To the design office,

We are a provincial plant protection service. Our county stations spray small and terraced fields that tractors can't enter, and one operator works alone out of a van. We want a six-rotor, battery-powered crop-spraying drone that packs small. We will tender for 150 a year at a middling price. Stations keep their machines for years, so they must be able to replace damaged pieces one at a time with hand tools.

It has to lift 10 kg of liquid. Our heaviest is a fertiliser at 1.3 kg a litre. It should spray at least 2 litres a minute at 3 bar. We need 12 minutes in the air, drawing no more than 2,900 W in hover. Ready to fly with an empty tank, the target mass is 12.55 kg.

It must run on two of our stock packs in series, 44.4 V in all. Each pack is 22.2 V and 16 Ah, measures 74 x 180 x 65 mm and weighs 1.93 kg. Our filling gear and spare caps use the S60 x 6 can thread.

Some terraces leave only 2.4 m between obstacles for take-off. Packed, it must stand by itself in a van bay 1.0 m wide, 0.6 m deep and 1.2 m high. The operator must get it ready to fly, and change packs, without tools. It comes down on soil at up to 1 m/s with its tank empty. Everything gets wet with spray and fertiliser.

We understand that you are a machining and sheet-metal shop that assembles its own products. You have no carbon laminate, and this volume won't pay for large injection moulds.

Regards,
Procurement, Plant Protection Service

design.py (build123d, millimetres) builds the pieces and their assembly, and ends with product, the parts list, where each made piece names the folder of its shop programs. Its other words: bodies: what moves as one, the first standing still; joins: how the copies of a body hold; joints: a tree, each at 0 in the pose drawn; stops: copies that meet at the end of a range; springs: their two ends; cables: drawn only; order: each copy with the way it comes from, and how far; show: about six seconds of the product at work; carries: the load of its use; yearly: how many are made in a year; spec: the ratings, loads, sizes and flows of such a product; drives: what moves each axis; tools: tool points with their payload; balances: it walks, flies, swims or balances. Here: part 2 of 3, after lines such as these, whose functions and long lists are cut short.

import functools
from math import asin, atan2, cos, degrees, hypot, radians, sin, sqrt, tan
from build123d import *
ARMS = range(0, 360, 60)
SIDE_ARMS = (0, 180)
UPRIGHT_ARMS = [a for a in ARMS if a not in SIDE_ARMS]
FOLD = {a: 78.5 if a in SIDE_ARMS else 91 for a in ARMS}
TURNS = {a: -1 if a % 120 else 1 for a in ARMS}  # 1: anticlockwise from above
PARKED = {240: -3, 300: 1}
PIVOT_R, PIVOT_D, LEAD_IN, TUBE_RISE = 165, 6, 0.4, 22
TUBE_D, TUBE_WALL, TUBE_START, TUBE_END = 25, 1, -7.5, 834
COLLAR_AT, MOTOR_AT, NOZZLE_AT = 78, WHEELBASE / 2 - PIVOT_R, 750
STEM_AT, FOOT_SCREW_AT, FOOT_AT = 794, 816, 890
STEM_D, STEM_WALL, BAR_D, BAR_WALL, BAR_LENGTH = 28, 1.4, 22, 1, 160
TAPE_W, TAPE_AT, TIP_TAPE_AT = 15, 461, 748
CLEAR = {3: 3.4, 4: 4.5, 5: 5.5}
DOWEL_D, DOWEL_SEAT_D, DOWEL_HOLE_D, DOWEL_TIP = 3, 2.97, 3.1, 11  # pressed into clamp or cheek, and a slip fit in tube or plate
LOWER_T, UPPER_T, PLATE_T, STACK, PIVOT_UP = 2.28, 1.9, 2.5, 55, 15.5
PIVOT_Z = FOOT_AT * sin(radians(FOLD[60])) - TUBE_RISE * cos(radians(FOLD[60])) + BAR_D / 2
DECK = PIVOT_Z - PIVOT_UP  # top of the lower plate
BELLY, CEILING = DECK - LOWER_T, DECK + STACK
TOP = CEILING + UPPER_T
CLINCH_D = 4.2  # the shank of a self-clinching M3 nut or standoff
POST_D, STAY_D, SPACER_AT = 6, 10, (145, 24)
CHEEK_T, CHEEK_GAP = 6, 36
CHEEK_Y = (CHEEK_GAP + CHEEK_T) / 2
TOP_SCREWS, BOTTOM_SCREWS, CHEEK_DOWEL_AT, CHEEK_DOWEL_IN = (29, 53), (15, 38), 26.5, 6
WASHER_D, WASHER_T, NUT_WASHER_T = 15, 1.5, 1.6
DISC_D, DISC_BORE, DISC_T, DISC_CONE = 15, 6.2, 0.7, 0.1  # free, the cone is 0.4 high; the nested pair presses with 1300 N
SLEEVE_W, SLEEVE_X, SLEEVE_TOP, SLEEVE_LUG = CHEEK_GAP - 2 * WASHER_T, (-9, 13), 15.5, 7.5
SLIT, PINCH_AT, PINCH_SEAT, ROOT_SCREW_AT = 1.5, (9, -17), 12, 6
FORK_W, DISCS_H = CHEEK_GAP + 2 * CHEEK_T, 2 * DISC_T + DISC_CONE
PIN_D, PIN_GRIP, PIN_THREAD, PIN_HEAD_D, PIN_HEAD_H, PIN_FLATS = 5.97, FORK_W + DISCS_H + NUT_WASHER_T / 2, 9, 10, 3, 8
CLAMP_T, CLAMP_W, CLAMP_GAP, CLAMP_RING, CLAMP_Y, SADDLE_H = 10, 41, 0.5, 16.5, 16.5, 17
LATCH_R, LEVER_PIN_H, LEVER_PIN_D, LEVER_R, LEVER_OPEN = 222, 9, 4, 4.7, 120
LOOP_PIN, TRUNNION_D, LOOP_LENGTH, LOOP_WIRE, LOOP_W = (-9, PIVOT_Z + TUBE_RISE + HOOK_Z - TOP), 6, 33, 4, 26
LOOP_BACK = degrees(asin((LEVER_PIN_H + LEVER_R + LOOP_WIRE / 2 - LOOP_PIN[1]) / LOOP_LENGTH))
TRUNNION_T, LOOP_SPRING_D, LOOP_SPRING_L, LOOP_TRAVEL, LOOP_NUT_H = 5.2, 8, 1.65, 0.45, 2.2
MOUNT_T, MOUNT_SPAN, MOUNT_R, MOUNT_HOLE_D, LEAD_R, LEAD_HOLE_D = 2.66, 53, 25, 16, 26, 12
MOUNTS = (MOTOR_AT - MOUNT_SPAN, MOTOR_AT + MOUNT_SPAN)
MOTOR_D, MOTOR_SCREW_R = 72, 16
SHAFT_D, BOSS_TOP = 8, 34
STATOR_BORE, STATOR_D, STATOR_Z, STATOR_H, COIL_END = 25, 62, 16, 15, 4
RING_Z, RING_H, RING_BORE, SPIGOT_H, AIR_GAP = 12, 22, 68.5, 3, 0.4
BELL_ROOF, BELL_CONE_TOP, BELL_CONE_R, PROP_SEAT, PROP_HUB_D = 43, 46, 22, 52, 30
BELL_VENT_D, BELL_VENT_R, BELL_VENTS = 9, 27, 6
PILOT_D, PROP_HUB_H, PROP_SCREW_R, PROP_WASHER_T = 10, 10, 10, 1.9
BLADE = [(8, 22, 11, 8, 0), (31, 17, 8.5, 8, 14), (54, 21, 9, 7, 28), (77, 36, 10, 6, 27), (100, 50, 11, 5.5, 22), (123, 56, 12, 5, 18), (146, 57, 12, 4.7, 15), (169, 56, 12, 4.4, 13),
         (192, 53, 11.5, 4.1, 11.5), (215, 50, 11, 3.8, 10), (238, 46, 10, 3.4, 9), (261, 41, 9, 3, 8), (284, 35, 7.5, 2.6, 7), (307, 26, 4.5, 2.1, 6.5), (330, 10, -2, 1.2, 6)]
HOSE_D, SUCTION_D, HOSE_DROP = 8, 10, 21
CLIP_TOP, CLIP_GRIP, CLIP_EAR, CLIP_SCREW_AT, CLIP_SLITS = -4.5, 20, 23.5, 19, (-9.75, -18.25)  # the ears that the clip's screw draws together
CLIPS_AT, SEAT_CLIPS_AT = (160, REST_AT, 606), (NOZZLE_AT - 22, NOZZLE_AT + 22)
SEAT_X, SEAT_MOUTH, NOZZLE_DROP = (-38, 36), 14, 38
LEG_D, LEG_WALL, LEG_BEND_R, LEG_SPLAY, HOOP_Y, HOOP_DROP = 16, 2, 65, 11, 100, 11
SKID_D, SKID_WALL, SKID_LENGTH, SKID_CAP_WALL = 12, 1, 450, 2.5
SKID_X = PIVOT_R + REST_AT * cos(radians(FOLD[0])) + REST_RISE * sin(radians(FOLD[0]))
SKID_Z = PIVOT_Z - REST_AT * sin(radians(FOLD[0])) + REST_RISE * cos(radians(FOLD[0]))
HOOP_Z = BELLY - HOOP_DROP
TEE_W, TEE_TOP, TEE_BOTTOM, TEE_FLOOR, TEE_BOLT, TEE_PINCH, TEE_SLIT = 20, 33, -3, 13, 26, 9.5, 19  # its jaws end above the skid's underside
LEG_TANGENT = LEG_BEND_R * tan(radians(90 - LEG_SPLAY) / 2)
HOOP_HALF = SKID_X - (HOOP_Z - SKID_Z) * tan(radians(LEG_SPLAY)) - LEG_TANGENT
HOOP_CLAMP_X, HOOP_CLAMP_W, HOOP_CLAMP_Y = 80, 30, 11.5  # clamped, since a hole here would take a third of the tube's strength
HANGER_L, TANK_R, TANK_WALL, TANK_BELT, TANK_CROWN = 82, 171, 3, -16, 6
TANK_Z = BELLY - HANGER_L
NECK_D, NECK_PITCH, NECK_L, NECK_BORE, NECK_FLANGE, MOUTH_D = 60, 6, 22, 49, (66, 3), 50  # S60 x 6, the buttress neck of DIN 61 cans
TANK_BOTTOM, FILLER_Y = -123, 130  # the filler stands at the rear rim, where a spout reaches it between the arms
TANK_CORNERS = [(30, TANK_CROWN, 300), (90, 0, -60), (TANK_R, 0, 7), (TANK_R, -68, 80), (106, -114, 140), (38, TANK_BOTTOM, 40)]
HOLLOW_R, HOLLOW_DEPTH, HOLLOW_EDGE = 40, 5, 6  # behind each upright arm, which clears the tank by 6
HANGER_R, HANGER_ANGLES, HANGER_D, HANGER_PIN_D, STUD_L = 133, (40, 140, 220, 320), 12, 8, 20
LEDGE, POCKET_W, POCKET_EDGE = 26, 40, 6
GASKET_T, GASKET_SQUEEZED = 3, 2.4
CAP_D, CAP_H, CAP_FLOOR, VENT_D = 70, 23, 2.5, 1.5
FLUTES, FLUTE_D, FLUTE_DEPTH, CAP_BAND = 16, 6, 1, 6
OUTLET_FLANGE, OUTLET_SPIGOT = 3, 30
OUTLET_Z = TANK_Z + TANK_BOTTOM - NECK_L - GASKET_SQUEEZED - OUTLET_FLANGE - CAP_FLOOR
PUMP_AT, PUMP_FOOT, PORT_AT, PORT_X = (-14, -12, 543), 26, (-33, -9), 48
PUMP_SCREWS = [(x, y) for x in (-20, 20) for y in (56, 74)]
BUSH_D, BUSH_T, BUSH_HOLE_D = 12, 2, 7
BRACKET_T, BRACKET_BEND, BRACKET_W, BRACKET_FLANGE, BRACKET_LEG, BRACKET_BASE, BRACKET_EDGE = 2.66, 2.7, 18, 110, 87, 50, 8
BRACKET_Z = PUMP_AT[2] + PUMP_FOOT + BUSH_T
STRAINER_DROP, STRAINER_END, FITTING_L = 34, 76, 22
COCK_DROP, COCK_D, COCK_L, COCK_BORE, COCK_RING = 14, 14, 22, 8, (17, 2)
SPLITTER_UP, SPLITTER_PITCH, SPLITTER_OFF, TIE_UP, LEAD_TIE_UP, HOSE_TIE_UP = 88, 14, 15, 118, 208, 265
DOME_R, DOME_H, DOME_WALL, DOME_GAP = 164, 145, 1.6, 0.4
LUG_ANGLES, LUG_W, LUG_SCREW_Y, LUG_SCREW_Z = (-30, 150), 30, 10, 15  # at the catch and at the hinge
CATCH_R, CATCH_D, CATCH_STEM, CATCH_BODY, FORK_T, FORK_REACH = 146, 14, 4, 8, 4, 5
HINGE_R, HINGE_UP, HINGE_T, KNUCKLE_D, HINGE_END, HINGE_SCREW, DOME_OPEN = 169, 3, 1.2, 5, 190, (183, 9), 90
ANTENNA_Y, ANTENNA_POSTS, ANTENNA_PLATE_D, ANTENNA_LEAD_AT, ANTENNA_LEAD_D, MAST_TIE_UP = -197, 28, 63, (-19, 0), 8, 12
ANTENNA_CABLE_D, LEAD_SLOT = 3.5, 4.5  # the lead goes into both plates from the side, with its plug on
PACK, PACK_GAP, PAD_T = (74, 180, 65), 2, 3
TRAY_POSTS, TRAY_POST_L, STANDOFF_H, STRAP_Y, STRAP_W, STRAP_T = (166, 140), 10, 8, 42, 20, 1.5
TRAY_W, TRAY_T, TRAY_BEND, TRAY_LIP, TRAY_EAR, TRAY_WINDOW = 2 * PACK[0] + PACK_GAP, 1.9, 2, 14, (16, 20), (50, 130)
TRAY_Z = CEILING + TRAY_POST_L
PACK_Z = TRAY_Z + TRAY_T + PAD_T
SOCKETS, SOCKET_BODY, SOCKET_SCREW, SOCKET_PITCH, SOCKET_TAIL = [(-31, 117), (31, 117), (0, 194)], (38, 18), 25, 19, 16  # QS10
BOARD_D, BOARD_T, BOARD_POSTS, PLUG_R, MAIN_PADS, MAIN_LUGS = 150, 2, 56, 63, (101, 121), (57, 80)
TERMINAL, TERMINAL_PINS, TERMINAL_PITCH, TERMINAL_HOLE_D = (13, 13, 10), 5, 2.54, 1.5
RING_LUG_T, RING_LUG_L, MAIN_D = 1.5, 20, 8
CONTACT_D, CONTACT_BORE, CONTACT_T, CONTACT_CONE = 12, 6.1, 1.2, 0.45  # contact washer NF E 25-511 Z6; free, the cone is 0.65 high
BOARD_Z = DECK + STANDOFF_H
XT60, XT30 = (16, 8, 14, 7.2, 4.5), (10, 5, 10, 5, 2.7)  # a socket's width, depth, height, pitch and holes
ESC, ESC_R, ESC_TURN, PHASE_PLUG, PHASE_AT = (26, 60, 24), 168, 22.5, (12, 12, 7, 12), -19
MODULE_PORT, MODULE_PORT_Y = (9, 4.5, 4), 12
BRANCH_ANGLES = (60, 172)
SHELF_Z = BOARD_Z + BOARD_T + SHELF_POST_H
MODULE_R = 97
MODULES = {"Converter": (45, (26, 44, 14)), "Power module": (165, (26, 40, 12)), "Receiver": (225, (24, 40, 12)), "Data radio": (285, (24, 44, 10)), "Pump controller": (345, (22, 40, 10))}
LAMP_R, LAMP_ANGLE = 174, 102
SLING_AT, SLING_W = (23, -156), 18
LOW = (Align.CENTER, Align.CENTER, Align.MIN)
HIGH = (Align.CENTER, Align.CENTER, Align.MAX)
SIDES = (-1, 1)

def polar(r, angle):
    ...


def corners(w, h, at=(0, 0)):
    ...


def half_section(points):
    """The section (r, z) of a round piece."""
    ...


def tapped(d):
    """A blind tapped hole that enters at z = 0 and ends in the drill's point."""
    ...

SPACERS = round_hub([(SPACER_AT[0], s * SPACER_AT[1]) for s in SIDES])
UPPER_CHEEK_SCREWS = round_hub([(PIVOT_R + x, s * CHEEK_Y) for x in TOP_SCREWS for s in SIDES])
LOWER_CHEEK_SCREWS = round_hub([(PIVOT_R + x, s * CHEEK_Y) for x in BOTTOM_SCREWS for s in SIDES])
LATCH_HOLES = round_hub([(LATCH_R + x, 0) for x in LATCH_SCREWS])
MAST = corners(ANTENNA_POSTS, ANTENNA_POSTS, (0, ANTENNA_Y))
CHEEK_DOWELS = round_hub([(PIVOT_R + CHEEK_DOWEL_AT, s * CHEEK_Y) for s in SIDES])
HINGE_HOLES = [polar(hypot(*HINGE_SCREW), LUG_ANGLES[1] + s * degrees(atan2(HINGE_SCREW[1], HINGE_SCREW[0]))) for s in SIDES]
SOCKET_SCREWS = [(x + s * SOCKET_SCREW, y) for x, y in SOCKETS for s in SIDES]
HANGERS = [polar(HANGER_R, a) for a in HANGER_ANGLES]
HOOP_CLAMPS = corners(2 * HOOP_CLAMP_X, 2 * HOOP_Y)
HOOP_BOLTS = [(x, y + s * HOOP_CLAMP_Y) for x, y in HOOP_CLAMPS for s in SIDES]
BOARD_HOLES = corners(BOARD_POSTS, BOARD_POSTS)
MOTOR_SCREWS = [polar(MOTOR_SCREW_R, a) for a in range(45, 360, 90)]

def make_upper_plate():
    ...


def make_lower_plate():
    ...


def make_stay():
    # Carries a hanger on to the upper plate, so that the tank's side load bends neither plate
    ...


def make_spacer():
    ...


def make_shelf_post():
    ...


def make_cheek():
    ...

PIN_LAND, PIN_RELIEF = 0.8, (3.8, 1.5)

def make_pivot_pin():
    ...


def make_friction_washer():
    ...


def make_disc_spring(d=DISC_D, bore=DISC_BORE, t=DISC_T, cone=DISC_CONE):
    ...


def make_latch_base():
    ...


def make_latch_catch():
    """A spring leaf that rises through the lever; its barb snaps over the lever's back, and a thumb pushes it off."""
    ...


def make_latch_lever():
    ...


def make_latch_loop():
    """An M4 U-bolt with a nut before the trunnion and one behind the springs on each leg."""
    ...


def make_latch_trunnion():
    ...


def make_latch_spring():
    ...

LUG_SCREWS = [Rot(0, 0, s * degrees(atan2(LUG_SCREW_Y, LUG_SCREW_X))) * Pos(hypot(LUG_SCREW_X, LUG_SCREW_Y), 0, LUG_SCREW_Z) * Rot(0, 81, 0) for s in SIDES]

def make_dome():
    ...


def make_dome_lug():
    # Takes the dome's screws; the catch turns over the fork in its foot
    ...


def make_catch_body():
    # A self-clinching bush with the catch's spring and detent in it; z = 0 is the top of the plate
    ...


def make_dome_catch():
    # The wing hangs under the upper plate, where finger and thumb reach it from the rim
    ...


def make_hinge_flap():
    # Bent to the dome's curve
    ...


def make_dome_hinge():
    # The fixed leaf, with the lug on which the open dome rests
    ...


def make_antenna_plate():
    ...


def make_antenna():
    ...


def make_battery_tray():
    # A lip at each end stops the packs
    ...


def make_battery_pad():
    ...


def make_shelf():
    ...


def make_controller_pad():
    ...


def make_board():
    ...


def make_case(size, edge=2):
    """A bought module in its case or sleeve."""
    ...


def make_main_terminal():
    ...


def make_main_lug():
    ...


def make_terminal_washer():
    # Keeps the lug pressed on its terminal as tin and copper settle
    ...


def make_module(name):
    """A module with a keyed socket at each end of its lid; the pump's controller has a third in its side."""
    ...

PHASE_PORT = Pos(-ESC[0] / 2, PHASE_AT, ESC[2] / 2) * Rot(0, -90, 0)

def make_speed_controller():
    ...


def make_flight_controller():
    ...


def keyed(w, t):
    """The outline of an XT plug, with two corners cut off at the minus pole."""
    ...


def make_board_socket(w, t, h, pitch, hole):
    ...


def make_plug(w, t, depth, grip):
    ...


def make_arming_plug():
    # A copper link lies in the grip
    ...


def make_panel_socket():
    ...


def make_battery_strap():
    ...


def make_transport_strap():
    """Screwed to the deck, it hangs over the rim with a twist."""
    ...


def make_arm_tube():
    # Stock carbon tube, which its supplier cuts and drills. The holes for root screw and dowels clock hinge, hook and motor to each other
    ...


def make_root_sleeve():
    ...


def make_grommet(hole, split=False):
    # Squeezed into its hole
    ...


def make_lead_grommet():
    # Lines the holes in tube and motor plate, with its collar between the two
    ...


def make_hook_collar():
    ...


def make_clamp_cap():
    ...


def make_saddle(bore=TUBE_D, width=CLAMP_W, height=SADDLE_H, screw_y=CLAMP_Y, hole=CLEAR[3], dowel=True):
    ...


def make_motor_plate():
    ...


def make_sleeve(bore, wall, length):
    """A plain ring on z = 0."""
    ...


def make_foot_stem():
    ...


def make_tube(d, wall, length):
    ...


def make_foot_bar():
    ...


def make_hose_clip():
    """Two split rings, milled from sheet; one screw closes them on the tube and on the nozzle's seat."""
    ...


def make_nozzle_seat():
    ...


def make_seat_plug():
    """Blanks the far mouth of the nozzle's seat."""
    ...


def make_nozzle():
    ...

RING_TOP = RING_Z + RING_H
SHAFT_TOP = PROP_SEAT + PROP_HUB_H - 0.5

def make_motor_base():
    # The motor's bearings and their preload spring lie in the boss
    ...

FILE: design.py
def make_bell():
    outside = [(PROP_HUB_D / 2, PROP_SEAT), (PROP_HUB_D / 2, BELL_CONE_TOP), (BELL_CONE_R, BELL_CONE_TOP), (MOTOR_D / 2, RING_TOP + 3), (MOTOR_D / 2, RING_TOP)]
    inside = [(RING_BORE / 2, RING_TOP), (RING_BORE / 2, RING_TOP - SPIGOT_H), (32.5, RING_TOP - SPIGOT_H), (32.5, RING_TOP + 2), (21, BELL_ROOF), (PILOT_D / 2, BELL_ROOF), (PILOT_D / 2, PROP_SEAT)]
    with BuildPart() as bell:
        revolve(half_section(outside + inside), Axis.Z)
        with Locations((0, 0, RING_TOP)), PolarLocations(BELL_VENT_R, BELL_VENTS):
            Cylinder(BELL_VENT_D / 2, PROP_SEAT, align=LOW, mode=Mode.SUBTRACT)
        with Locations(*[(s * PROP_SCREW_R, 0, PROP_SEAT) for s in SIDES]):
            Hole(3 / 2)
    return bell.part


def make_motor_shaft():
    r, pilot = SHAFT_D / 2, PILOT_D / 2 - 0.02
    with BuildPart() as shaft:
        revolve(half_section([(0, 0), (r, 0), (r, BOSS_TOP), (PILOT_D / 2, BOSS_TOP), (PILOT_D / 2, PROP_SEAT), (pilot, PROP_SEAT), (pilot, SHAFT_TOP - 0.4), (pilot - 0.4, SHAFT_TOP), (0, SHAFT_TOP)]), Axis.Z)
        with Locations((0, 0, SHAFT_TOP)):
            add(tapped(4), mode=Mode.SUBTRACT)
    return shaft.part


def make_prop_washer():
    with BuildPart() as washer:
        with BuildSketch():
            Circle(PROP_HUB_D / 2)
            Circle(CLEAR[4] / 2, mode=Mode.SUBTRACT)
            with GridLocations(2 * PROP_SCREW_R, 1, 2, 1):
                Circle(CLEAR[3] / 2, mode=Mode.SUBTRACT)
        extrude(amount=PROP_WASHER_T)
    return washer.part


def make_stator():
    with BuildPart() as stator:
        with BuildSketch():
            Circle(STATOR_D / 2)
            Circle(STATOR_D / 2 - 1.5, mode=Mode.SUBTRACT)
            with PolarLocations(STATOR_D / 2 - 1, 24, start_angle=7.5):
                Rectangle(4, 1.8, mode=Mode.SUBTRACT)
            Circle(20)
            Circle(STATOR_BORE / 2, mode=Mode.SUBTRACT)
            with PolarLocations(24.5, 24):
                Rectangle(11, 2.6)
        extrude(amount=STATOR_H)
        with Locations((0, 0, STATOR_H / 2)), PolarLocations(24.8, 24):
            Box(8.4, 5, STATOR_H + 2 * COIL_END)
    return stator.part


def make_magnet_ring():
    """A steel yoke with 28 magnets."""
    inner = STATOR_D / 2 + AIR_GAP
    with BuildPart() as ring:
        add(make_sleeve(RING_BORE, (MOTOR_D - RING_BORE) / 2, RING_H))
        with Locations((0, 0, STATOR_Z - RING_Z)), PolarLocations(inner, 28):
            Box(RING_BORE / 2 - inner + 0.2, 5.8, STATOR_H - 0.5, align=(Align.MIN, Align.CENTER, Align.MIN))
    return ring.part


def aerofoil(r, chord, lead, thick, angle):
    """One section of a blade: a cambered upper and lower face from the leading to the trailing edge."""
    plane = Plane((r, lead, PROP_HUB_H / 2 + min(r / 25, 3)), x_dir=(0, -cos(radians(angle)), -sin(radians(angle))), z_dir=(-1, 0, 0))
    camber, faces = 0.16 * chord * min(r / 100, 1), []
    for side in SIDES:
        along = [((1 - cos(radians(t))) / 2, sin(radians(t))) for t in range(0, 181, 30)]
        points = [plane.from_local_coords((chord * u, camber * u * (1 - u) + side * thick / 2 * full * (1.2 - 0.6 * u))) for u, full in along]
        faces.append(Edge.make_spline(points[::side], parameters=list(range(len(points)))))
    return Wire(faces)


@functools.cache
def make_propeller():
    with BuildPart() as propeller:
        with PolarLocations(0, 2):
            add(Solid.make_loft([aerofoil(*row) for row in BLADE]))
        Cylinder(PROP_HUB_D / 2, PROP_HUB_H, align=LOW)
        Hole(PILOT_D / 2)
        with GridLocations(2 * PROP_SCREW_R, 1, 2, 1):
            Hole(3.2 / 2)
    return propeller.part


def make_reverse_propeller():
    with BuildPart() as propeller:
        mirror(make_propeller(), Plane.XZ)
    return propeller.part


# ================================================================ Landing gear

def leg_frame(side):
    """On the skid's axis, with z up the leg and x outward."""
    return Rot(0, 0, 90 - 90 * side) * Pos(SKID_X, 0, SKID_Z) * Rot(0, -LEG_SPLAY, 0)


def on_hoop(side, up):
    return Pos(0, 0, -HOOP_Z) * leg_frame(side) * Pos(0, 0, up)


def make_hoop():
    knee = HOOP_HALF + LEG_TANGENT
    with BuildPart() as hoop:
        with BuildLine():
            FilletPolyline(on_hoop(-1, TEE_FLOOR).position, (-knee, 0, 0), (knee, 0, 0), on_hoop(1, TEE_FLOOR).position, radius=LEG_BEND_R)
        with BuildSketch(Plane(on_hoop(-1, TEE_FLOOR))):
            Circle(LEG_D / 2)
            Circle(LEG_D / 2 - LEG_WALL, mode=Mode.SUBTRACT)
        sweep()
        with Locations(*[on_hoop(s, TEE_BOLT) for s in SIDES]):
            Cylinder(CLEAR[3] / 2, 2 * LEG_D, rotation=(0, 90, 0), mode=Mode.SUBTRACT)
    return hoop.part


def make_hoop_saddle():
    return make_saddle(LEG_D, HOOP_CLAMP_W, HOOP_DROP, HOOP_CLAMP_Y, dowel=False)


def make_hoop_cap():
    # Tapped M3
    return make_saddle(LEG_D, HOOP_CLAMP_W, HOOP_DROP, HOOP_CLAMP_Y, 3, dowel=False)


def make_skid():
    return make_tube(SKID_D, SKID_WALL, SKID_LENGTH)


def make_skid_tee():
    with BuildPart() as tee:
        with BuildSketch(Plane.XY.offset(TEE_BOTTOM)):
            RectangleRounded(TEE_W, TEE_W, 5)
        extrude(amount=TEE_TOP - TEE_BOTTOM)
        with Locations((0, 0, TEE_TOP)):
            CounterSinkHole(LEG_D / 2 + 0.1, LEG_D / 2 + 0.6, TEE_TOP - TEE_FLOOR, 90)
        Cylinder(SKID_D / 2, TEE_W, rotation=(90, 0, 0), mode=Mode.SUBTRACT)
        Box(SLIT, TEE_W, TEE_SLIT, align=LOW, mode=Mode.SUBTRACT)
        with Locations((0, 0, TEE_BOLT), (0, 0, TEE_PINCH)):
            Cylinder(CLEAR[3] / 2, TEE_W, rotation=(0, 90, 0), mode=Mode.SUBTRACT)
    return tee.part


def make_skid_cap():
    r = SKID_D / 2 - 0.2  # stretched onto the skid
    with BuildPart() as cap:
        revolve(half_section([(0, 0), (r, 0), (r, -18), (r + SKID_CAP_WALL, -18), (r + SKID_CAP_WALL, 1), (r, 3.5), (0, 3.5)]), Axis.Z)
    return cap.part


def make_tie(reach, d, leg=LEG_D):
    """A cable tie round a leg and something of diameter d that lies reach from its axis."""
    with BuildPart() as tie:
        with BuildSketch():
            with BuildSketch(mode=Mode.PRIVATE) as inside:
                lean = asin((leg - d) / 2 / reach)
                Circle(leg / 2)
                with Locations((-reach, 0)):
                    Circle(d / 2)
                upper = [(-leg / 2 * sin(lean), leg / 2 * cos(lean)), (-reach - d / 2 * sin(lean), d / 2 * cos(lean))]
                Polygon(*upper, *[(x, -y) for x, y in upper[::-1]], align=None)
            offset(inside.sketch, 1.2)
            with Locations((0, leg / 2 + 2.5)):
                Rectangle(5, 4)
            add(inside.sketch, mode=Mode.SUBTRACT)
        extrude(amount=2, both=True)
    return tie.part


# ================================================================ Tank and pump

def tank_section(wall):
    """Half the tank's outside, or with a wall the room inside it."""
    points = [Vector(0, TANK_CROWN), *[Vector(r, z) for r, z, radius in TANK_CORNERS], Vector(0, TANK_BOTTOM)]
    inward = [(b - a).normalized().rotate(Axis.Z, -90) for a, b in zip(points, points[1:])]
    points = [p + (a + b) * (wall / (1 + a.dot(b))) for p, a, b in zip(points, inward[:1] + inward, inward + inward[-1:])]
    with BuildSketch(Plane.XZ) as section:
        with BuildLine():
            Polyline(*points, close=True)
        make_face()
        for point, (r, z, radius) in zip(points[1:], TANK_CORNERS):
            fillet(section.vertices().sort_by_distance(point)[0], abs(radius - wall))
    return section.sketch


def tank_pocket(wall):
    """The steel that forms one hanger's pocket and the hole above it, grown by a wall."""
    with BuildPart() as pocket:
        with BuildSketch(Plane.XY.offset(wall - LEDGE)):
            with Locations((40, 0)):
                SlotCenterToCenter(80, POCKET_W + 2 * wall)
        extrude(amount=-100, taper=-2)
        fillet(pocket.edges().group_by(Axis.Z)[-1], 5 + wall)
        with Locations((0, 0, -LEDGE - 1)):
            Cylinder(HANGER_PIN_D / 2 + 1 + wall, LEDGE + 10, align=LOW)
    return pocket.part


def tank_body(wall):
    hollows = [Vector(*polar(TANK_R - HOLLOW_DEPTH + HOLLOW_R, a)) for a in UPRIGHT_ARMS]
    with BuildPart() as body:
        revolve(tank_section(wall), Axis.Z)
        with Locations(*[Rot(0, 0, a) * Pos(HANGER_R, 0) for a in HANGER_ANGLES]):
            add(tank_pocket(wall), mode=Mode.SUBTRACT)
        fillet([edge for edge in body.edges().filter_by(GeomType.BSPLINE) if edge.center().Z < 6 - LEDGE], POCKET_EDGE - wall)
        with Locations(*hollows):
            Cylinder(HOLLOW_R + wall, -2 * TANK_BOTTOM, mode=Mode.SUBTRACT)
        fillet([edge for face in body.faces().filter_by(GeomType.CYLINDER) if face.radius == HOLLOW_R + wall for edge in face.edges()], HOLLOW_EDGE - wall)
    return body.part


MOUTHS = [Pos(0, FILLER_Y, 0), Pos(0, 0, TANK_BOTTOM) * Rot(180, 0, 0)]


def make_tank():
    with BuildPart() as tank:
        add(tank_body(0))
        add(tank_body(TANK_WALL), mode=Mode.SUBTRACT)
        with Locations(*MOUTHS):
            Hole(MOUTH_D / 2, 2 * TANK_WALL)
    return tank.part


def make_tank_neck():
    # Spin-welded into its mouth, so that the thread is an injection moulding's and owes nothing to the tank's shrinkage
    r, spigot, (flange, t) = NECK_D / 2, MOUTH_D / 2, NECK_FLANGE
    with BuildPart() as neck:
        revolve(half_section([(spigot - 2, -TANK_WALL), (spigot - 0.5, -TANK_WALL), (spigot, 0.5 - TANK_WALL), (spigot, 0), (flange / 2, 0), (flange / 2, t), (r, t), (r, NECK_L - 1), (r - 1, NECK_L),
                              (NECK_BORE / 2, NECK_L), (NECK_BORE / 2, t), (spigot - 2, 0)]), Axis.Z)
    return neck.part


def make_cap(hole):
    with BuildPart() as cap:
        revolve(half_section([(hole / 2, 0), (CAP_D / 2 - 1, 0), (CAP_D / 2, 1), (CAP_D / 2, CAP_H), (NECK_D / 2 + 1, CAP_H), (NECK_D / 2, CAP_H - 1), (NECK_D / 2, CAP_FLOOR), (hole / 2, CAP_FLOOR)]), Axis.Z)
        with PolarLocations((CAP_D + FLUTE_D) / 2 - FLUTE_DEPTH, FLUTES):
            Cylinder(FLUTE_D / 2, CAP_H - CAP_BAND, align=LOW, mode=Mode.SUBTRACT)
    return cap.part


def make_gasket():
    # The cap's thread keeps it in
    return make_sleeve(NECK_BORE - 1, (NECK_D - NECK_BORE) / 2 + 0.2, GASKET_T)


HANGER_PIN_L = LEDGE - 0.8  # the pin is short by the moulding's scatter
HANGER_PIN = [(HANGER_PIN_D / 2 - 0.5, -HANGER_PIN_L), (HANGER_PIN_D / 2, 0.5 - HANGER_PIN_L), (HANGER_PIN_D / 2, 0), (HANGER_D / 2, 0)]


def make_hanger():
    r = HANGER_D / 2
    with BuildPart() as hanger:
        revolve(half_section([(0, -HANGER_PIN_L), *HANGER_PIN, (r, HANGER_L - 0.3), (r - 0.3, HANGER_L), (0, HANGER_L)]), Axis.Z)
        with Locations(Pos(0, 0, HANGER_L), Pos(0, 0, -HANGER_PIN_L) * Rot(180, 0, 0)):
            add(tapped(4), mode=Mode.SUBTRACT)
    return hanger.part


BRACKET_Y, BRACKET_H = HANGERS[0][1], TANK_Z - LEDGE - BRACKET_Z
BRACKET_HOLES = [(PUMP_AT[0] + x, PUMP_AT[1] + y - BRACKET_Y) for x, y in PUMP_SCREWS]
# the middle of the sheet, from the base out to one flange
BRACKET_LINE = [(BRACKET_BASE, BRACKET_T / 2), (BRACKET_LEG, BRACKET_T / 2 + BRACKET_LEG - BRACKET_BASE), (BRACKET_LEG, BRACKET_H - BRACKET_T / 2), (BRACKET_FLANGE, BRACKET_H - BRACKET_T / 2)]


def bracket_tongue():
    (left, front), (right, back) = min(BRACKET_HOLES), max(BRACKET_HOLES)
    with BuildSketch() as tongue:
        with Locations((left - BRACKET_EDGE, front - BRACKET_EDGE)):
            RectangleRounded(right - left + 2 * BRACKET_EDGE, BRACKET_EDGE - front, 5, align=Align.MIN)
        with Locations(*BRACKET_HOLES):
            Circle(BUSH_HOLE_D / 2, mode=Mode.SUBTRACT)
    return tongue.sketch


def make_pump_bracket():
    # A cradle that hangs from the two rear hangers, and carries the pump on its tongue
    with BuildPart() as bracket:
        with BuildSketch(Plane.XZ):
            with BuildLine():
                FilletPolyline(*[(-x, z) for x, z in BRACKET_LINE[::-1]], *BRACKET_LINE, radius=BRACKET_BEND + BRACKET_T / 2)
            trace(line_width=BRACKET_T)
        extrude(amount=BRACKET_W / 2, both=True)
        extrude(bracket_tongue(), BRACKET_T)
        with Locations(*[(x, 0) for x, y in HANGERS[:2]]):
            Hole(CLEAR[5] / 2)
    return bracket.part


def make_pump_bush():
    # One from each side of the bracket
    with BuildPart() as bush:
        Cylinder(BUSH_D / 2, BUSH_T, align=LOW)
        Cylinder(BUSH_HOLE_D / 2, BRACKET_T / 2 - 0.1, align=HIGH)
        Hole(4.2 / 2)
    return bush.part


COCK = Pos(0, 0, -COCK_DROP) * Rot(-90, 0, 0)


def make_strainer():
    """An elbow with a cock and a bowl strainer. The cap draws its flange against the neck, so it is aimed first; z = 0 is the cap's underside."""
    along = Plane.YZ.shift_origin((0, 0, -STRAINER_DROP))
    with BuildPart() as strainer:
        with Locations((0, 0, CAP_FLOOR)):
            Cylinder(NECK_D / 2 - 0.5, OUTLET_FLANGE, align=LOW)
            Cylinder(OUTLET_SPIGOT / 2 - 0.2, CAP_FLOOR, align=HIGH)
        Cylinder(10, STRAINER_DROP + 11, align=HIGH)
        with Locations(COCK):
            Cylinder(9.5, COCK_L)
        with Locations(along):
            Cylinder(9.5, STRAINER_END, align=LOW)
        with Locations(along.offset(42)):
            Cylinder(19, 50)
        with Locations(along.offset(56)):
            Cylinder(22, 14)
        with Locations((0, 0, -STRAINER_DROP - 5)):
            Cylinder(COCK_BORE / 2, 60, align=LOW, mode=Mode.SUBTRACT)
        with Locations(COCK):
            Cylinder(COCK_D / 2 + 0.03, COCK_L, mode=Mode.SUBTRACT)
        with Locations(along):
            Cylinder(4.5, STRAINER_END, align=LOW, mode=Mode.SUBTRACT)
        with Locations(along.offset(41)):
            Cylinder(16, 42, mode=Mode.SUBTRACT)
        with Locations(along.offset(STRAINER_END)):
            Hole(13 / 2, 11)  # G1/4
    return strainer.part


def make_cock():
    # Drawn open; a quarter turn shuts the tank, so that the strainer can be cleaned. A ring on its tail keeps it in
    with BuildPart() as cock:
        Cylinder(COCK_D / 2, COCK_L + 0.1)
        with Locations((0, 0, COCK_L / 2 + 0.05)):
            Box(6, 24, 6, align=LOW)
        with Locations((0, 0, -COCK_L / 2 - 0.05)):
            Cylinder(COCK_RING[0] / 2, COCK_RING[1], align=HIGH)
        Cylinder(COCK_BORE / 2, COCK_D + 2, rotation=(90, 0, 0), mode=Mode.SUBTRACT)
    return cock.part


def make_fitting(hose):
    """A G1/4 push-in fitting."""
    with BuildPart() as fitting:
        revolve(half_section([(3, -8), (6.5, -8), (6.5, 0), (8.5, 0), (8.5, FITTING_L - 4), (6.5, FITTING_L - 4), (6.5, FITTING_L - 2), (8, FITTING_L - 2), (8, FITTING_L), (hose / 2, FITTING_L), (hose / 2, 6), (3, 6)]), Axis.Z)
    return fitting.part


def make_splitter():
    with BuildPart() as splitter:
        with BuildSketch(Plane.XY.offset(14)):
            SlotCenterToCenter(SPLITTER_PITCH, 14)
        extrude(amount=26)
        Cylinder(6.5, 14, align=LOW)
        Cylinder(HOSE_D / 2, 12, align=LOW, mode=Mode.SUBTRACT)
        Cylinder(2.5, 22, align=LOW, mode=Mode.SUBTRACT)
        with Locations((0, 0, 20)):
            Box(SPLITTER_PITCH + 5, 5, 5, mode=Mode.SUBTRACT)
        with Locations(*[(s * SPLITTER_PITCH / 2, 0, 40) for s in SIDES]):
            Cylinder(HOSE_D / 2, 12, align=HIGH, mode=Mode.SUBTRACT)
            Cylinder(2.4, 20, align=HIGH, mode=Mode.SUBTRACT)
    return splitter.part


PUMP_PORT = Pos(0, 84, 10) * Rot(-90, 0, 0)


def make_pump_motor():
    with BuildPart() as motor:
        with BuildSketch(Plane.XZ):
            Circle(22)
        extrude(amount=-84)
        fillet(motor.edges().group_by(Axis.Y)[-1], 4)
        with Locations((0, 65, PUMP_FOOT)):
            Box(52, 30, 7, align=HIGH)
        with Locations((0, 40, 0)):
            Cylinder(17, 64, rotation=(90, 0, 0), mode=Mode.SUBTRACT)
            Cylinder(2.53, 80, rotation=(90, 0, 0), mode=Mode.SUBTRACT)
        with Locations(*[(x, y, PUMP_FOOT) for x, y in PUMP_SCREWS]):
            Hole(4 / 2, 7)
        extrude(keyed(*MODULE_PORT[:2]).moved(PUMP_PORT), -MODULE_PORT[2], mode=Mode.SUBTRACT)
    return motor.part


def make_pump_rotor():
    with BuildPart() as rotor:
        with Locations((0, 29, 0)):
            Cylinder(2.5, 100, rotation=(90, 0, 0))
        with Locations((0, 40, 0)):
            Cylinder(16.5, 63.6, rotation=(90, 0, 0))
        with Locations((0, -12, 1.5)):  # the eccentric with its bearing
            Cylinder(9.5, 7, rotation=(90, 0, 0))
    return rotor.part


def make_pump_head():
    with BuildPart() as head:
        with BuildSketch(Plane.XZ):
            with Locations((0, 11)):
                RectangleRounded(62, 70, 10)
        extrude(amount=45)
        with BuildSketch(Plane.XY.offset(46)):
            with Locations((0, -22)):
                RectangleRounded(50, 34, 12)
        extrude(amount=6, taper=20)
        with BuildSketch(Plane.XY.offset(46)):  # the heads of the cover's screws
            with Locations(*corners(38, 38, (0, -22.5))):
                Circle(2.8)
        extrude(amount=2)
        with BuildSketch(Plane.XY.offset(30)):  # the seam between body and cover
            with Locations((0, -22.5)):
                Rectangle(64, 47)
                Rectangle(61, 44, mode=Mode.SUBTRACT)
        extrude(amount=0.6, mode=Mode.SUBTRACT)
        with Locations((0, PORT_AT[0], PORT_AT[1])):
            Cylinder(11, 2 * PORT_X, rotation=(0, 90, 0))
            Cylinder(3, 2 * PORT_X, rotation=(0, 90, 0), mode=Mode.SUBTRACT)
        with Locations(*[Pos(s * PORT_X, *PORT_AT) * Rot(0, 90 * s, 0) for s in SIDES]):
            Cylinder(13 / 2, 11, align=HIGH, mode=Mode.SUBTRACT)  # G1/4
        with Locations(Plane.XZ):
            Cylinder(13, 23, align=LOW, mode=Mode.SUBTRACT)
    return head.part


def make_pressure_switch():
    with BuildPart() as switch:
        with BuildSketch(Plane.XZ.offset(45)):
            with Locations((0, -3)):
                RectangleRounded(40, 46, 3)
        extrude(amount=26)
        with BuildSketch(Plane.XZ.offset(45)):
            with Locations((0, -6)):
                SlotOverall(52, 14)
        extrude(amount=18)
        with Locations(Plane.XZ.offset(71).shift_origin((0, -71, -3))):
            Cylinder(5, 4, align=LOW)
        with BuildSketch(Plane.XZ.offset(63)):  # the heads of its two screws
            with Locations(*[(s * 23, -6) for s in SIDES]):
                Circle(2.5)
        extrude(amount=2)
    return switch.part


# ================================================================ Standard parts

PITCH = {3: 0.5, 4: 0.7, 5: 0.8, 6: 1}


def make_screw(d, length, button=False):
    head, high, key = ({3: (5.7, 1.65, 2), 4: (7.6, 2.2, 2.5), 6: (10.5, 3.3, 4)} if button else {3: (5.5, 3, 2.5), 4: (7, 4, 3)})[d]
    r, tip = head / 2, 0.7 * PITCH[d]
    crown = [(r, 0.15 * high), (0.9 * r, 0.4 * high), (0.45 * r, high)] if button else [(r, 0.9 * high), (0.9 * r, high)]
    with BuildPart() as screw:
        revolve(half_section([(0, -length), (d / 2 - tip, -length), (d / 2, tip - length), (d / 2, 0), (r, 0), *crown, (0, high)]), Axis.Z)
        with BuildSketch(Plane.XY.offset(high)):
            RegularPolygon(key / 2, 6, major_radius=False)
        extrude(amount=-0.55 * high, mode=Mode.SUBTRACT)
    return screw.part


def make_lock_nut(d):
    flats, body, high = {3: (5.5, 2.4, 4), 5: (8, 4.7, 6.2)}[d]
    with BuildPart() as nut:
        with BuildSketch():
            RegularPolygon(flats / 2, 6, major_radius=False)
        extrude(amount=body)
        with Locations((0, 0, body)):
            Cone(0.47 * flats, 0.4 * flats, high - body, align=LOW)
        Hole(d / 2)
    return nut.part


def make_dowel(length):
    with BuildPart() as dowel:
        Cylinder(DOWEL_D / 2, length, align=LOW)
        chamfer(dowel.edges().filter_by(GeomType.CIRCLE), 0.3)
    return dowel.part


def make_stud():
    with BuildPart() as stud:
        Cylinder(4 / 2, STUD_L, align=HIGH)
        chamfer(stud.edges().sort_by(Axis.Z)[0], 0.7 * PITCH[4])
    return stud.part


def make_insert():
    with BuildPart() as insert:
        Cylinder(4 / 2, 4, align=HIGH)
        Hole(3 / 2)
    return insert.part


def make_clinch_nut():
    with BuildPart() as nut:
        Cylinder(6.3 / 2, 1.5, align=LOW)
        Cylinder(CLINCH_D / 2, 0.9, align=HIGH)
        Hole(3 / 2)
    return nut.part


# ================================================================ Places

UNDER = Rot(180, 0, 0)
ALONG_X, BACK_X, ALONG_Y, BACK_Y = Rot(0, 90, 0), Rot(0, -90, 0), Rot(-90, 0, 0), Rot(90, 0, 0)
HUB = {a: Rot(0, 0, a) for a in ARMS}
PIVOT = {a: HUB[a] * Pos(PIVOT_R, 0, PIVOT_Z) for a in ARMS}
ARM = {a: PIVOT[a] * Rot(0, FOLD[a], 0) * Pos(0, 0, TUBE_RISE) for a in ARMS}
MOTOR = {a: ARM[a] * Pos(MOTOR_AT, 0, SADDLE_H + MOUNT_T) for a in ARMS}
ROTOR = {a: MOTOR[a] * Rot(0, 0, PARKED.get(a, 0)) for a in ARMS}
LATCH = {a: HUB[a] * Pos(LATCH_R, 0, TOP) for a in ARMS}
LOOPS = [at * Pos(LOOP_PIN[0], 0, LOOP_PIN[1]) * Rot(0, LOOP_BACK - 180, 0) for at in LATCH.values()]
SPRING_SEATS = [Pos(-TRUNNION_T / 2, s * LOOP_W / 2) * BACK_X for s in SIDES]
DRIVER = {a: Rot(0, 0, a + ESC_TURN) * Pos(ESC_R, 0, DECK) for a in ARMS}
OUTPUT = {a: Rot(0, 0, a + ESC_TURN) * Pos(PLUG_R, 0, BOARD_Z + BOARD_T) * Rot(0, 0, 90) for a in ARMS}
BRANCH = [Rot(0, 0, a) * Pos(PLUG_R, 0, BOARD_Z + BOARD_T) * Rot(0, 0, 90) for a in BRANCH_ANGLES]
MODULE = {name: Rot(0, 0, a) * Pos(MODULE_R, 0, DECK) for name, (a, size) in MODULES.items()}
LAMP = Rot(0, 0, LAMP_ANGLE) * Pos(LAMP_R, 0, DECK)
TEES = [leg_frame(s) * Pos(0, y, 0) for s in SIDES for y in (-HOOP_Y, HOOP_Y)]
LUGS = [Rot(0, 0, a) * Pos(0, 0, TOP) for a in LUG_ANGLES]
SPLITTER = TEES[0] * Pos(-SPLITTER_OFF - SPLITTER_PITCH / 2, 0, SPLITTER_UP)
DOME_SCREWS = [lug * at * Pos(0, 0, flap) for lug, flap in zip(LUGS, (0, HINGE_T)) for at in LUG_SCREWS]
STRAINER = Pos(0, 0, OUTLET_Z)
LEDGES = [Pos(x, y, TANK_Z - LEDGE - (BRACKET_T if y > 0 else 0)) * UNDER for x, y in HANGERS]
BUSHES = [Pos(x, y + BRACKET_Y, BRACKET_Z) for x, y in BRACKET_HOLES]
NUT_SIDE = {a: PIVOT[a] * Pos(0, -FORK_W / 2, 0) * BACK_Y for a in ARMS}
DOWELS = [Pos(x, 0, 0) * side * Pos(0, 0, DOWEL_TIP) for x, side in ((COLLAR_AT, Location()), (COLLAR_AT, UNDER), *[(x, Location()) for x in MOUNTS])]
TERMINALS = [Pos(*polar(PLUG_R, a), BOARD_Z + BOARD_T) for a in MAIN_PADS]
RING_LUGS = [at * Pos(0, 0, TERMINAL[2]) * Rot(0, 0, a) for at, a in zip(TERMINALS, MAIN_LUGS)]
PUMP = Pos(*PUMP_AT)
FILLER = Pos(0, FILLER_Y, TANK_Z + NECK_L + GASKET_SQUEEZED + CAP_FLOOR) * UNDER
MAST_LEAD = Pos(ANTENNA_LEAD_AT[0], ANTENNA_Y + ANTENNA_LEAD_AT[1], TOP)
CONTROLLER_Z = SHELF_Z + PLATE_T + PAD_T
MAST_TIE = Vector(MAST[0]) - Vector(MAST_LEAD.position.X, MAST_LEAD.position.Y)  # from the lead to the nearest post

if __name__ == "__main__":
    cheek, pin, sleeve, saddle, spacer = make_cheek(), make_pivot_pin(), make_root_sleeve(), make_saddle(), make_spacer()
    m3x6, m3x8, m3x10, m3x20 = (make_screw(3, n, True) for n in (6, 8, 10, 20))
    m3_nut, m4x10 = make_lock_nut(3), make_screw(4, 10, True)


    def copies(piece, places):
        return [place * piece for place in places]


    assembly = Compound(children=[
        Pos(0, 0, BELLY) * make_lower_plate(),  # Lower plate-1
        Pos(0, 0, CEILING) * make_upper_plate(),  # Upper plate-1
        *copies(cheek, [PIVOT[a] * Pos(0, s * CHEEK_Y, 0) * BACK_Y for a in ARMS for s in SIDES]),  # Cheek
        *copies(make_dowel(8), [Pos(x, y, DECK + CHEEK_DOWEL_IN) * UNDER for x, y in CHEEK_DOWELS]),  # Cheek dowel
        *copies(m3x10, [Pos(x, y, BELLY) * UNDER for x, y in LOWER_CHEEK_SCREWS + SPACERS]),  # Lower screw
        *copies(m3x8, [Pos(x, y, TOP) for x, y in UPPER_CHEEK_SCREWS + SPACERS]),  # Upper screw
        *copies(spacer, [Pos(x, y, DECK) for x, y in SPACERS]),  # Spacer
        *copies(pin, [PIVOT[a] * Pos(0, FORK_W / 2, 0) * ALONG_Y for a in ARMS]),  # Pivot pin
        *copies(make_friction_washer(), [PIVOT[a] * Pos(0, s * CHEEK_GAP / 2, 0) * Rot(90 * s, 0, 0) for a in ARMS for s in SIDES]),  # Pivot washer
        *copies(make_disc_spring(), [NUT_SIDE[a] * Pos(0, 0, k * DISC_T) for a in ARMS for k in range(2)]),  # Disc spring
        *copies(make_sleeve(6.4, 2.8, NUT_WASHER_T), [NUT_SIDE[a] * Pos(0, 0, DISCS_H) for a in ARMS]),  # Nut washer
        *copies(make_lock_nut(5), [NUT_SIDE[a] * Pos(0, 0, DISCS_H + NUT_WASHER_T) for a in ARMS]),  # Pivot nut
        *copies(make_latch_base(), LATCH.values()),  # Latch base
        *copies(make_latch_lever(), LATCH.values()),  # Latch lever
        *copies(make_latch_loop(), LOOPS),  # Latch loop
        *copies(make_latch_trunnion(), LOOPS),  # Latch trunnion
        *copies(make_latch_spring(), [at * seat for at in LOOPS for seat in SPRING_SEATS]),  # Latch spring
        *copies(make_latch_catch(), LATCH.values()),  # Latch catch
        *copies(m4x10, [Pos(x, y, CEILING) * UNDER for x, y in LATCH_HOLES]),  # Latch screw

        *copies(make_arm_tube(), ARM.values()),  # Arm tube
        *copies(sleeve, ARM.values()),  # Root sleeve
        *copies(make_screw(3, 20), [ARM[a] * Pos(PINCH_AT[0], -PINCH_SEAT, PINCH_AT[1]) * BACK_Y for a in ARMS]),  # Pinch screw
        *copies(make_screw(3, 5, True), [ARM[a] * Pos(ROOT_SCREW_AT, 0, SLEEVE_TOP) for a in ARMS]),  # Root screw
        *copies(make_grommet(TUBE_D - 2 * TUBE_WALL), [ARM[a] * Pos(SLEEVE_X[0], 0, 0) * BACK_X for a in ARMS]),  # Grommet
        *copies(make_lead_grommet(), [ARM[a] * Pos(MOTOR_AT - LEAD_R, 0, 0) for a in ARMS]),  # Lead grommet
        *copies(make_hook_collar(), [ARM[a] * Pos(COLLAR_AT, 0, 0) for a in ARMS]),  # Hook collar
        *copies(saddle, [ARM[a] * Pos(COLLAR_AT, 0, 0) * UNDER for a in ARMS]),  # Collar saddle
        *copies(make_screw(3, 25), [ARM[a] * Pos(COLLAR_AT, s * CLAMP_Y, -SADDLE_H) * UNDER for a in ARMS for s in SIDES]),  # Collar screw
        *copies(saddle, [ARM[a] * Pos(x, 0, 0) for a in ARMS for x in MOUNTS]),  # Motor saddle
        *copies(make_clamp_cap(), [ARM[a] * Pos(x, 0, 0) * UNDER for a in ARMS for x in MOUNTS]),  # Clamp cap
        *copies(make_dowel(6), [ARM[a] * at for a in ARMS for at in DOWELS]),  # Clamp dowel
        *copies(make_motor_plate(), [MOTOR[a] * Pos(0, 0, -MOUNT_T) for a in ARMS]),  # Motor plate
        *copies(make_screw(3, 30), [MOTOR[a] * Pos(x, y) for a in ARMS for x, y in corners(2 * MOUNT_SPAN, 2 * CLAMP_Y)]),  # Clamp screw
        *copies(make_sleeve(TUBE_D, 0.4, TAPE_W), [ARM[a] * Pos(TAPE_AT, 0, 0) * ALONG_X for a in ARMS] + [ARM[a] * Pos(TIP_TAPE_AT, 0, 0) * ALONG_X for a in UPRIGHT_ARMS]),  # Chafe tape

        *copies(make_foot_stem(), [ARM[a] * Pos(STEM_AT, 0, 0) * BACK_Y for a in ARMS]),  # Foot stem
        *copies(make_foot_bar(), [ARM[a] * Pos(FOOT_AT, 0, 0) for a in ARMS]),  # Foot bar
        *copies(make_screw(3, 35), [ARM[a] * Pos(FOOT_SCREW_AT, -TURNS[a] * STEM_D / 2, 0) * Rot(90 * TURNS[a], 0, 0) for a in ARMS]),  # Foot screw
        *copies(m3_nut, [ARM[a] * Pos(FOOT_SCREW_AT, TURNS[a] * STEM_D / 2, 0) * Rot(-90 * TURNS[a], 0, 0) for a in ARMS]),  # Foot nut

        *copies(make_motor_base(), MOTOR.values()),  # Motor base
        *copies(m4x10, [MOTOR[a] * Pos(x, y, -MOUNT_T) * UNDER for a in ARMS for x, y in MOTOR_SCREWS]),  # Motor screw
        *copies(make_stator(), [MOTOR[a] * Pos(0, 0, STATOR_Z) for a in ARMS]),  # Stator
        *copies(make_motor_shaft(), MOTOR.values()),  # Motor shaft
        *copies(make_bell(), ROTOR.values()),  # Bell
        *copies(make_magnet_ring(), [ROTOR[a] * Pos(0, 0, RING_Z) for a in ARMS]),  # Magnet ring
        *copies(make_propeller(), [ROTOR[a] * Pos(0, 0, PROP_SEAT) for a in ARMS if TURNS[a] > 0]),  # Propeller CCW
        *copies(make_reverse_propeller(), [ROTOR[a] * Pos(0, 0, PROP_SEAT) for a in ARMS if TURNS[a] < 0]),  # Propeller CW
        *copies(make_prop_washer(), [ROTOR[a] * Pos(0, 0, PROP_SEAT + PROP_HUB_H) for a in ARMS]),  # Propeller washer
        *copies(make_screw(3, 20), [ROTOR[a] * Pos(s * PROP_SCREW_R, 0, PROP_SEAT + PROP_HUB_H + PROP_WASHER_T) for a in ARMS for s in SIDES]),  # Propeller screw
        *copies(m4x10, [MOTOR[a] * Pos(0, 0, PROP_SEAT + PROP_HUB_H + PROP_WASHER_T) for a in ARMS]),  # Shaft screw

        *copies(make_hose_clip(), [ARM[a] * Pos(x, 0, 0) * ALONG_X * Rot(0, 0, 90) for a in SIDE_ARMS for x in CLIPS_AT + SEAT_CLIPS_AT]),  # Hose clip
        *copies(make_screw(3, 25), [ARM[a] * Pos(x, CLIP_SCREW_AT, CLIP_TOP - CLIP_GRIP) * UNDER for a in SIDE_ARMS for x in CLIPS_AT + SEAT_CLIPS_AT]),  # Clip screw
        *copies(m3_nut, [ARM[a] * Pos(x, CLIP_SCREW_AT, CLIP_TOP) for a in SIDE_ARMS for x in CLIPS_AT + SEAT_CLIPS_AT]),  # Clip nut
        *copies(make_nozzle_seat(), [ARM[a] * Pos(NOZZLE_AT, 0, -HOSE_DROP) for a in SIDE_ARMS]),  # Nozzle seat
        *copies(make_seat_plug(), [ARM[a] * Pos(NOZZLE_AT + SEAT_X[1], 0, -HOSE_DROP) * ALONG_X for a in SIDE_ARMS]),  # Seat plug
        *copies(make_nozzle(), [ARM[a] * Pos(NOZZLE_AT, 0, -NOZZLE_DROP) for a in SIDE_ARMS]),  # Nozzle

        *copies(make_hoop(), [Pos(0, s * HOOP_Y, HOOP_Z) for s in SIDES]),  # Hoop
        *copies(make_hoop_saddle(), [Pos(x, y, HOOP_Z) for x, y in HOOP_CLAMPS]),  # Hoop saddle
        *copies(make_hoop_cap(), [Pos(x, y, HOOP_Z) * UNDER for x, y in HOOP_CLAMPS]),  # Hoop cap
        *copies(make_screw(3, 20), [Pos(x, y, DECK) for x, y in HOOP_BOLTS]),  # Hoop bolt
        *copies(make_skid_tee(), TEES),  # Skid tee
        *copies(make_screw(3, 30), [tee * Pos(TEE_W / 2, 0, z) * ALONG_X for tee in TEES for z in (TEE_BOLT, TEE_PINCH)]),  # Tee screw
        *copies(m3_nut, [tee * Pos(-TEE_W / 2, 0, z) * BACK_X for tee in TEES for z in (TEE_BOLT, TEE_PINCH)]),  # Tee nut
        *copies(make_skid(), [leg_frame(s) for s in SIDES]),  # Skid
        *copies(make_skid_cap(), [Pos(s * SKID_X, e * SKID_LENGTH / 2, SKID_Z) * Rot(-90 * e, 0, 0) for s in SIDES for e in SIDES]),  # Skid cap

        Pos(0, 0, TANK_Z) * make_tank(),  # Tank-1
        *copies(make_tank_neck(), [Pos(0, 0, TANK_Z) * at for at in MOUTHS]),  # Tank neck
        *copies(make_hanger(), [Pos(x, y, TANK_Z) for x, y in HANGERS]),  # Hanger
        *copies(make_stud(), [Pos(x, y, DECK + (STUD_L - LOWER_T) / 2) for x, y in HANGERS]),  # Hanger stud
        *copies(make_stay(), [Pos(x, y, DECK) for x, y in HANGERS]),  # Stay
        *copies(make_screw(4, 12), [Pos(x, y, TOP) for x, y in HANGERS]),  # Hanger screw
        *copies(make_sleeve(4.3, 7.85, 1.5), LEDGES),  # Tank washer
        *copies(make_screw(4, 12), [at * Pos(0, 0, 1.5) for at in LEDGES]),  # Tank screw
        FILLER * make_cap(VENT_D),  # Filler cap-1
        STRAINER * make_cap(OUTLET_SPIGOT),  # Outlet cap-1
        *copies(make_gasket(), [FILLER * Pos(0, 0, CAP_FLOOR), STRAINER * Pos(0, 0, CAP_FLOOR + OUTLET_FLANGE)]),  # Gasket
        Pos(0, BRACKET_Y, BRACKET_Z) * make_pump_bracket(),  # Pump bracket-1
        STRAINER * make_strainer(),  # Strainer-1
        STRAINER * COCK * make_cock(),  # Cock-1
        *copies(make_fitting(SUCTION_D), [STRAINER * Pos(STRAINER_END, 0, -STRAINER_DROP) * ALONG_X, PUMP * Pos(PORT_X, *PORT_AT) * ALONG_X]),  # Suction fitting
        PUMP * make_pump_motor(),  # Pump motor-1
        PUMP * make_pump_rotor(),  # Pump rotor-1
        PUMP * make_pump_head(),  # Pump head-1
        PUMP * make_pressure_switch(),  # Pressure switch-1
        PUMP * Pos(-PORT_X, *PORT_AT) * BACK_X * make_fitting(HOSE_D),  # Delivery fitting-1
        *copies(make_pump_bush(), [at * side for side in (UNDER, Pos(0, 0, BRACKET_T)) for at in BUSHES]),  # Pump bush
        *copies(make_sleeve(4.3, 2.35, 0.8), [at * Pos(0, 0, BRACKET_T + BUSH_T) for at in BUSHES]),  # Pump washer
        *copies(make_screw(4, 12, True), [at * Pos(0, 0, BRACKET_T + BUSH_T + 0.8) for at in BUSHES]),  # Pump screw
        SPLITTER * make_splitter(),  # Splitter-1
        TEES[0] * Pos(0, 0, TIE_UP) * make_tie(SPLITTER_OFF + SPLITTER_PITCH, 14),  # Splitter tie-1
        TEES[2] * Pos(0, 0, LEAD_TIE_UP) * make_tie(11.5, 7),  # Lead tie-1
        TEES[3] * Pos(0, 0, HOSE_TIE_UP) * make_tie((LEG_D + HOSE_D) / 2, HOSE_D),  # Hose tie-1

        *copies(make_sleeve(3.2, 1.4, STANDOFF_H), [Pos(x, y, DECK) for x, y in BOARD_HOLES]),  # Standoff
        Pos(0, 0, BOARD_Z) * make_board(),  # Distribution board-1
        *copies(make_main_terminal(), TERMINALS),  # Main terminal
        *copies(make_main_lug(), RING_LUGS),  # Main lug
        *copies(make_terminal_washer(), [at * Pos(0, 0, RING_LUG_T) for at in RING_LUGS]),  # Terminal washer
        *copies(make_screw(6, 10, True), [at * Pos(0, 0, RING_LUG_T + CONTACT_T + CONTACT_CONE) for at in RING_LUGS]),  # Terminal screw
        *copies(make_board_socket(*XT60), OUTPUT.values()),  # Output socket
        *copies(make_plug(*XT60[:2], 7, 8), [at * Pos(0, 0, XT60[2]) for at in OUTPUT.values()]),  # Output plug
        *copies(make_board_socket(*XT30), BRANCH),  # Branch socket
        *copies(make_plug(*XT30[:2], 5, 6), [at * Pos(0, 0, XT30[2]) for at in BRANCH]),  # Branch plug
        *copies(make_shelf_post(), [Pos(x, y, BOARD_Z + BOARD_T) for x, y in BOARD_HOLES]),  # Shelf post
        *copies(m3x20, [Pos(x, y, BELLY) * UNDER for x, y in BOARD_HOLES]),  # Board screw
        Pos(0, 0, SHELF_Z) * make_shelf(),  # Shelf-1
        *copies(m3x8, [Pos(x, y, SHELF_Z + PLATE_T) for x, y in BOARD_HOLES]),  # Shelf screw
        Pos(0, 0, SHELF_Z + PLATE_T) * make_controller_pad(),  # Controller pad-1
        Pos(0, 0, CONTROLLER_Z) * make_flight_controller(),  # Flight controller-1
        *copies(make_speed_controller(), DRIVER.values()),  # Speed controller
        *copies(make_plug(*PHASE_PLUG), [at * PHASE_PORT for at in DRIVER.values()]),  # Phase plug
        MODULE["Converter"] * make_module("Converter"),  # Converter-1
        MODULE["Power module"] * make_module("Power module"),  # Power module-1
        MODULE["Receiver"] * make_module("Receiver"),  # Receiver-1
        MODULE["Data radio"] * make_module("Data radio"),  # Data radio-1
        MODULE["Pump controller"] * make_module("Pump controller"),  # Pump controller-1
        LAMP * make_case((10, 22, 22)),  # Status lamp-1
        Pos(*SLING_AT, DECK) * make_transport_strap(),  # Transport strap-1
        Pos(*SLING_AT, DECK + STRAP_T) * m3x10,  # Strap screw-1
        Pos(*SLING_AT, BELLY) * UNDER * m3_nut,  # Strap nut-1

        *copies(make_panel_socket(), [Pos(x, y, CEILING) for x, y in SOCKETS]),  # Panel socket
        *copies(m3x6, [Pos(x, y, TOP) for x, y in SOCKET_SCREWS]),  # Socket screw
        *copies(make_plug(SOCKET_BODY[0] - 1, SOCKET_BODY[1] - 1, 10, 16), [Pos(x, y, CEILING + 6) for x, y in SOCKETS[:2]]),  # Battery plug
        Pos(*SOCKETS[2], CEILING + 6) * make_arming_plug(),  # Arming plug-1
        Pos(0, 0, TRAY_Z) * make_battery_tray(),  # Battery tray-1
        *copies(make_sleeve(3, (CLINCH_D - 3) / 2, TRAY_POST_L), [Pos(x, y, CEILING) for x, y in corners(*TRAY_POSTS)]),  # Tray post
        *copies(m3x8, [Pos(x, y, TRAY_Z + TRAY_T) for x, y in corners(*TRAY_POSTS)]),  # Tray screw
        Pos(0, 0, TRAY_Z + TRAY_T) * make_battery_pad(),  # Battery pad-1
        *copies(make_case(PACK, 3), [Pos(s * (PACK[0] + PACK_GAP) / 2, 0, PACK_Z) for s in SIDES]),  # Battery
        *copies(make_battery_strap(), [Pos(0, s * STRAP_Y, TRAY_Z) for s in SIDES]),  # Battery strap
        *copies(spacer, [Pos(x, y, TOP) for x, y in MAST]),  # Antenna post
        Pos(0, ANTENNA_Y, TOP + STACK) * make_antenna_plate(),  # Antenna plate-1
        *copies(m3x8, [Pos(x, y, CEILING) * UNDER for x, y in MAST] + [Pos(x, y, TOP + STACK + PLATE_T) for x, y in MAST]),  # Mast screw
        *copies(make_grommet(ANTENNA_LEAD_D, split=True), [MAST_LEAD * Pos(0, 0, z) for z in (0, STACK + PLATE_T)]),  # Mast grommet
        Pos(*MAST[0], TOP + MAST_TIE_UP) * Rot(0, 0, degrees(atan2(MAST_TIE.Y, MAST_TIE.X))) * make_tie(MAST_TIE.length, ANTENNA_CABLE_D, POST_D),  # Mast tie-1
        Pos(0, ANTENNA_Y, TOP + STACK + PLATE_T) * make_antenna(),  # Antenna-1
        *copies(make_dome_lug(), LUGS),  # Dome lug
        *copies(make_insert(), [lug * at * Pos(0, 0, -DOME_WALL - 0.1) for lug in LUGS for at in LUG_SCREWS]),  # Lug insert
        Pos(0, 0, TOP) * make_dome(),  # Dome-1
        *copies(m3x6, DOME_SCREWS),  # Dome screw
        LUGS[1] * make_dome_hinge(),  # Dome hinge-1
        LUGS[1] * make_hinge_flap(),  # Hinge flap-1
        *copies(make_clinch_nut(), [Pos(x, y, CEILING) * UNDER for x, y in HINGE_HOLES]),  # Hinge nut
        *copies(m3x6, [Pos(x, y, TOP + HINGE_T) for x, y in HINGE_HOLES]),  # Hinge screw
        LUGS[0] * Pos(CATCH_R, 0) * make_catch_body(),  # Catch body-1
        LUGS[0] * Pos(CATCH_R, 0) * make_dome_catch(),  # Dome catch-1
    ])


# ================================================================ Product

def named(piece, *numbers):
    return [f"{piece}-{n}" for n in numbers]


def each(piece, count):
    return named(piece, *range(1, count + 1))


def share(piece, n, count):
    """The copies of a piece that belong to arm n, which has count of them."""
    return named(piece, *range((n - 1) * count + 1, n * count + 1))


def point(place, at=(0, 0, 0)):
    return [round(v, 3) for v in (place * Pos(*at)).position]


def heading(place, way):
    return [round(v, 5) for v in ((place * Pos(*way)).position - place.position).normalized()]


def via(body, place, at, way):
    return [body, point(place, at), heading(place, way)]


def made(folder, material, finish, **more):
    return {"folder": folder, "material": material, "finish": finish, **more}


def bought(name, finish, material, grams, **more):
    return {"bought": name, "finish": finish, "material": material, "grams": grams, **more}


def thread(male, d, pitch, start, end):
    return {"male": male, "d": d, "pitch": pitch, "from": list(start), "to": list(end)}


def put(copies, way, travel, place=Location()):
    return {"put": [copies] if isinstance(copies, str) else copies, "from": heading(place, way), "travel": travel}


def steered(copies, place, *moves):
    """Comes in by several straight moves, which are given from its seat outward."""
    origin = place.position
    return {"put": [copies] if isinstance(copies, str) else copies, "path": [[round(v, 3) for v in (place * Pos(*move)).position - origin] for move in moves]}


def first(copy):
    return {"put": [copy]}


def wound(copies):
    return {"put": copies, "in_place": "wound"}


NUMBER = {a: n for n, a in enumerate(ARMS, 1)}
X, Y, Z, NX, NY, NZ = (1, 0, 0), (0, 1, 0), (0, 0, 1), (-1, 0, 0), (0, -1, 0), (0, 0, -1)
HUB_FRAME = Location()
ALLOY, SHEET_ALLOY, LAMINATE = "aluminium 6061-T6", "aluminium 5052-H32", "phenolic laminate"
GOLD, BLACK, CARBON, RED, WHITE, ORANGE = "#c8962d anodised aluminium", "#17171a anodised aluminium", "#141416 plastic", "#c0281e anodised aluminium", "#e6e4dc paint", "#ff5a1e plastic"
LATCH_UNIT = "stainless adjustable toggle latch with sprung M4 U-bolt and safety catch, holds 1600 N"
PUMP_UNIT = "diaphragm pump with 12 V 36 W motor, 2.5 L/min at 0.3 MPa, with pressure switch"
MOTOR_UNIT = "brushless outrunner motor 6215, 110 rpm/V, 44 V 1500 W, balanced"
OUTLET_UNIT = "can outlet S60 x 6 with swivel nut, shut-off cock and 50 mesh bowl strainer, to G1/4"
HINGE_UNIT, CATCH_UNIT = "stainless lid hinge 30 wide with 90 degree stop", "captive quarter-turn wing fastener, self-clinching, with spring detent"
CAP_THREAD = thread(False, NECK_D, NECK_PITCH, (0, 0, CAP_H), (0, 0, CAP_FLOOR + GASKET_SQUEEZED))
G14 = 1.337  # the pitch of G1/4
# Screws into metal that have no lock nut go in with medium thread locker, those of the battery tray with a low-strength one; none of it touches the dome
# The terminal screws go in dry, on their contact washers, with 3.9 N m
BRIGHT_SCREWS = ("Hoop bolt", "Tee screw", "Tank screw", "Pump screw", "Terminal screw")  # all are A2; the others are blackened

pieces = {
    "Lower plate": made("lower_plate", ALLOY, BLACK),
    "Upper plate": made("upper_plate", ALLOY, BLACK),
    "Cheek": made("cheek", ALLOY, GOLD),
    "Spacer": made("spacer", ALLOY, BLACK),
    "Antenna post": made("spacer", ALLOY, RED),
    "Pivot pin": made("pivot_pin", "stainless steel 303", "stainless steel", threads=[thread(True, 5, PITCH[5], (0, 0, -PIN_GRIP - PIN_THREAD), (0, 0, -PIN_GRIP - PIN_RELIEF[1]))]),
    "Root sleeve": made("root_sleeve", ALLOY, GOLD),
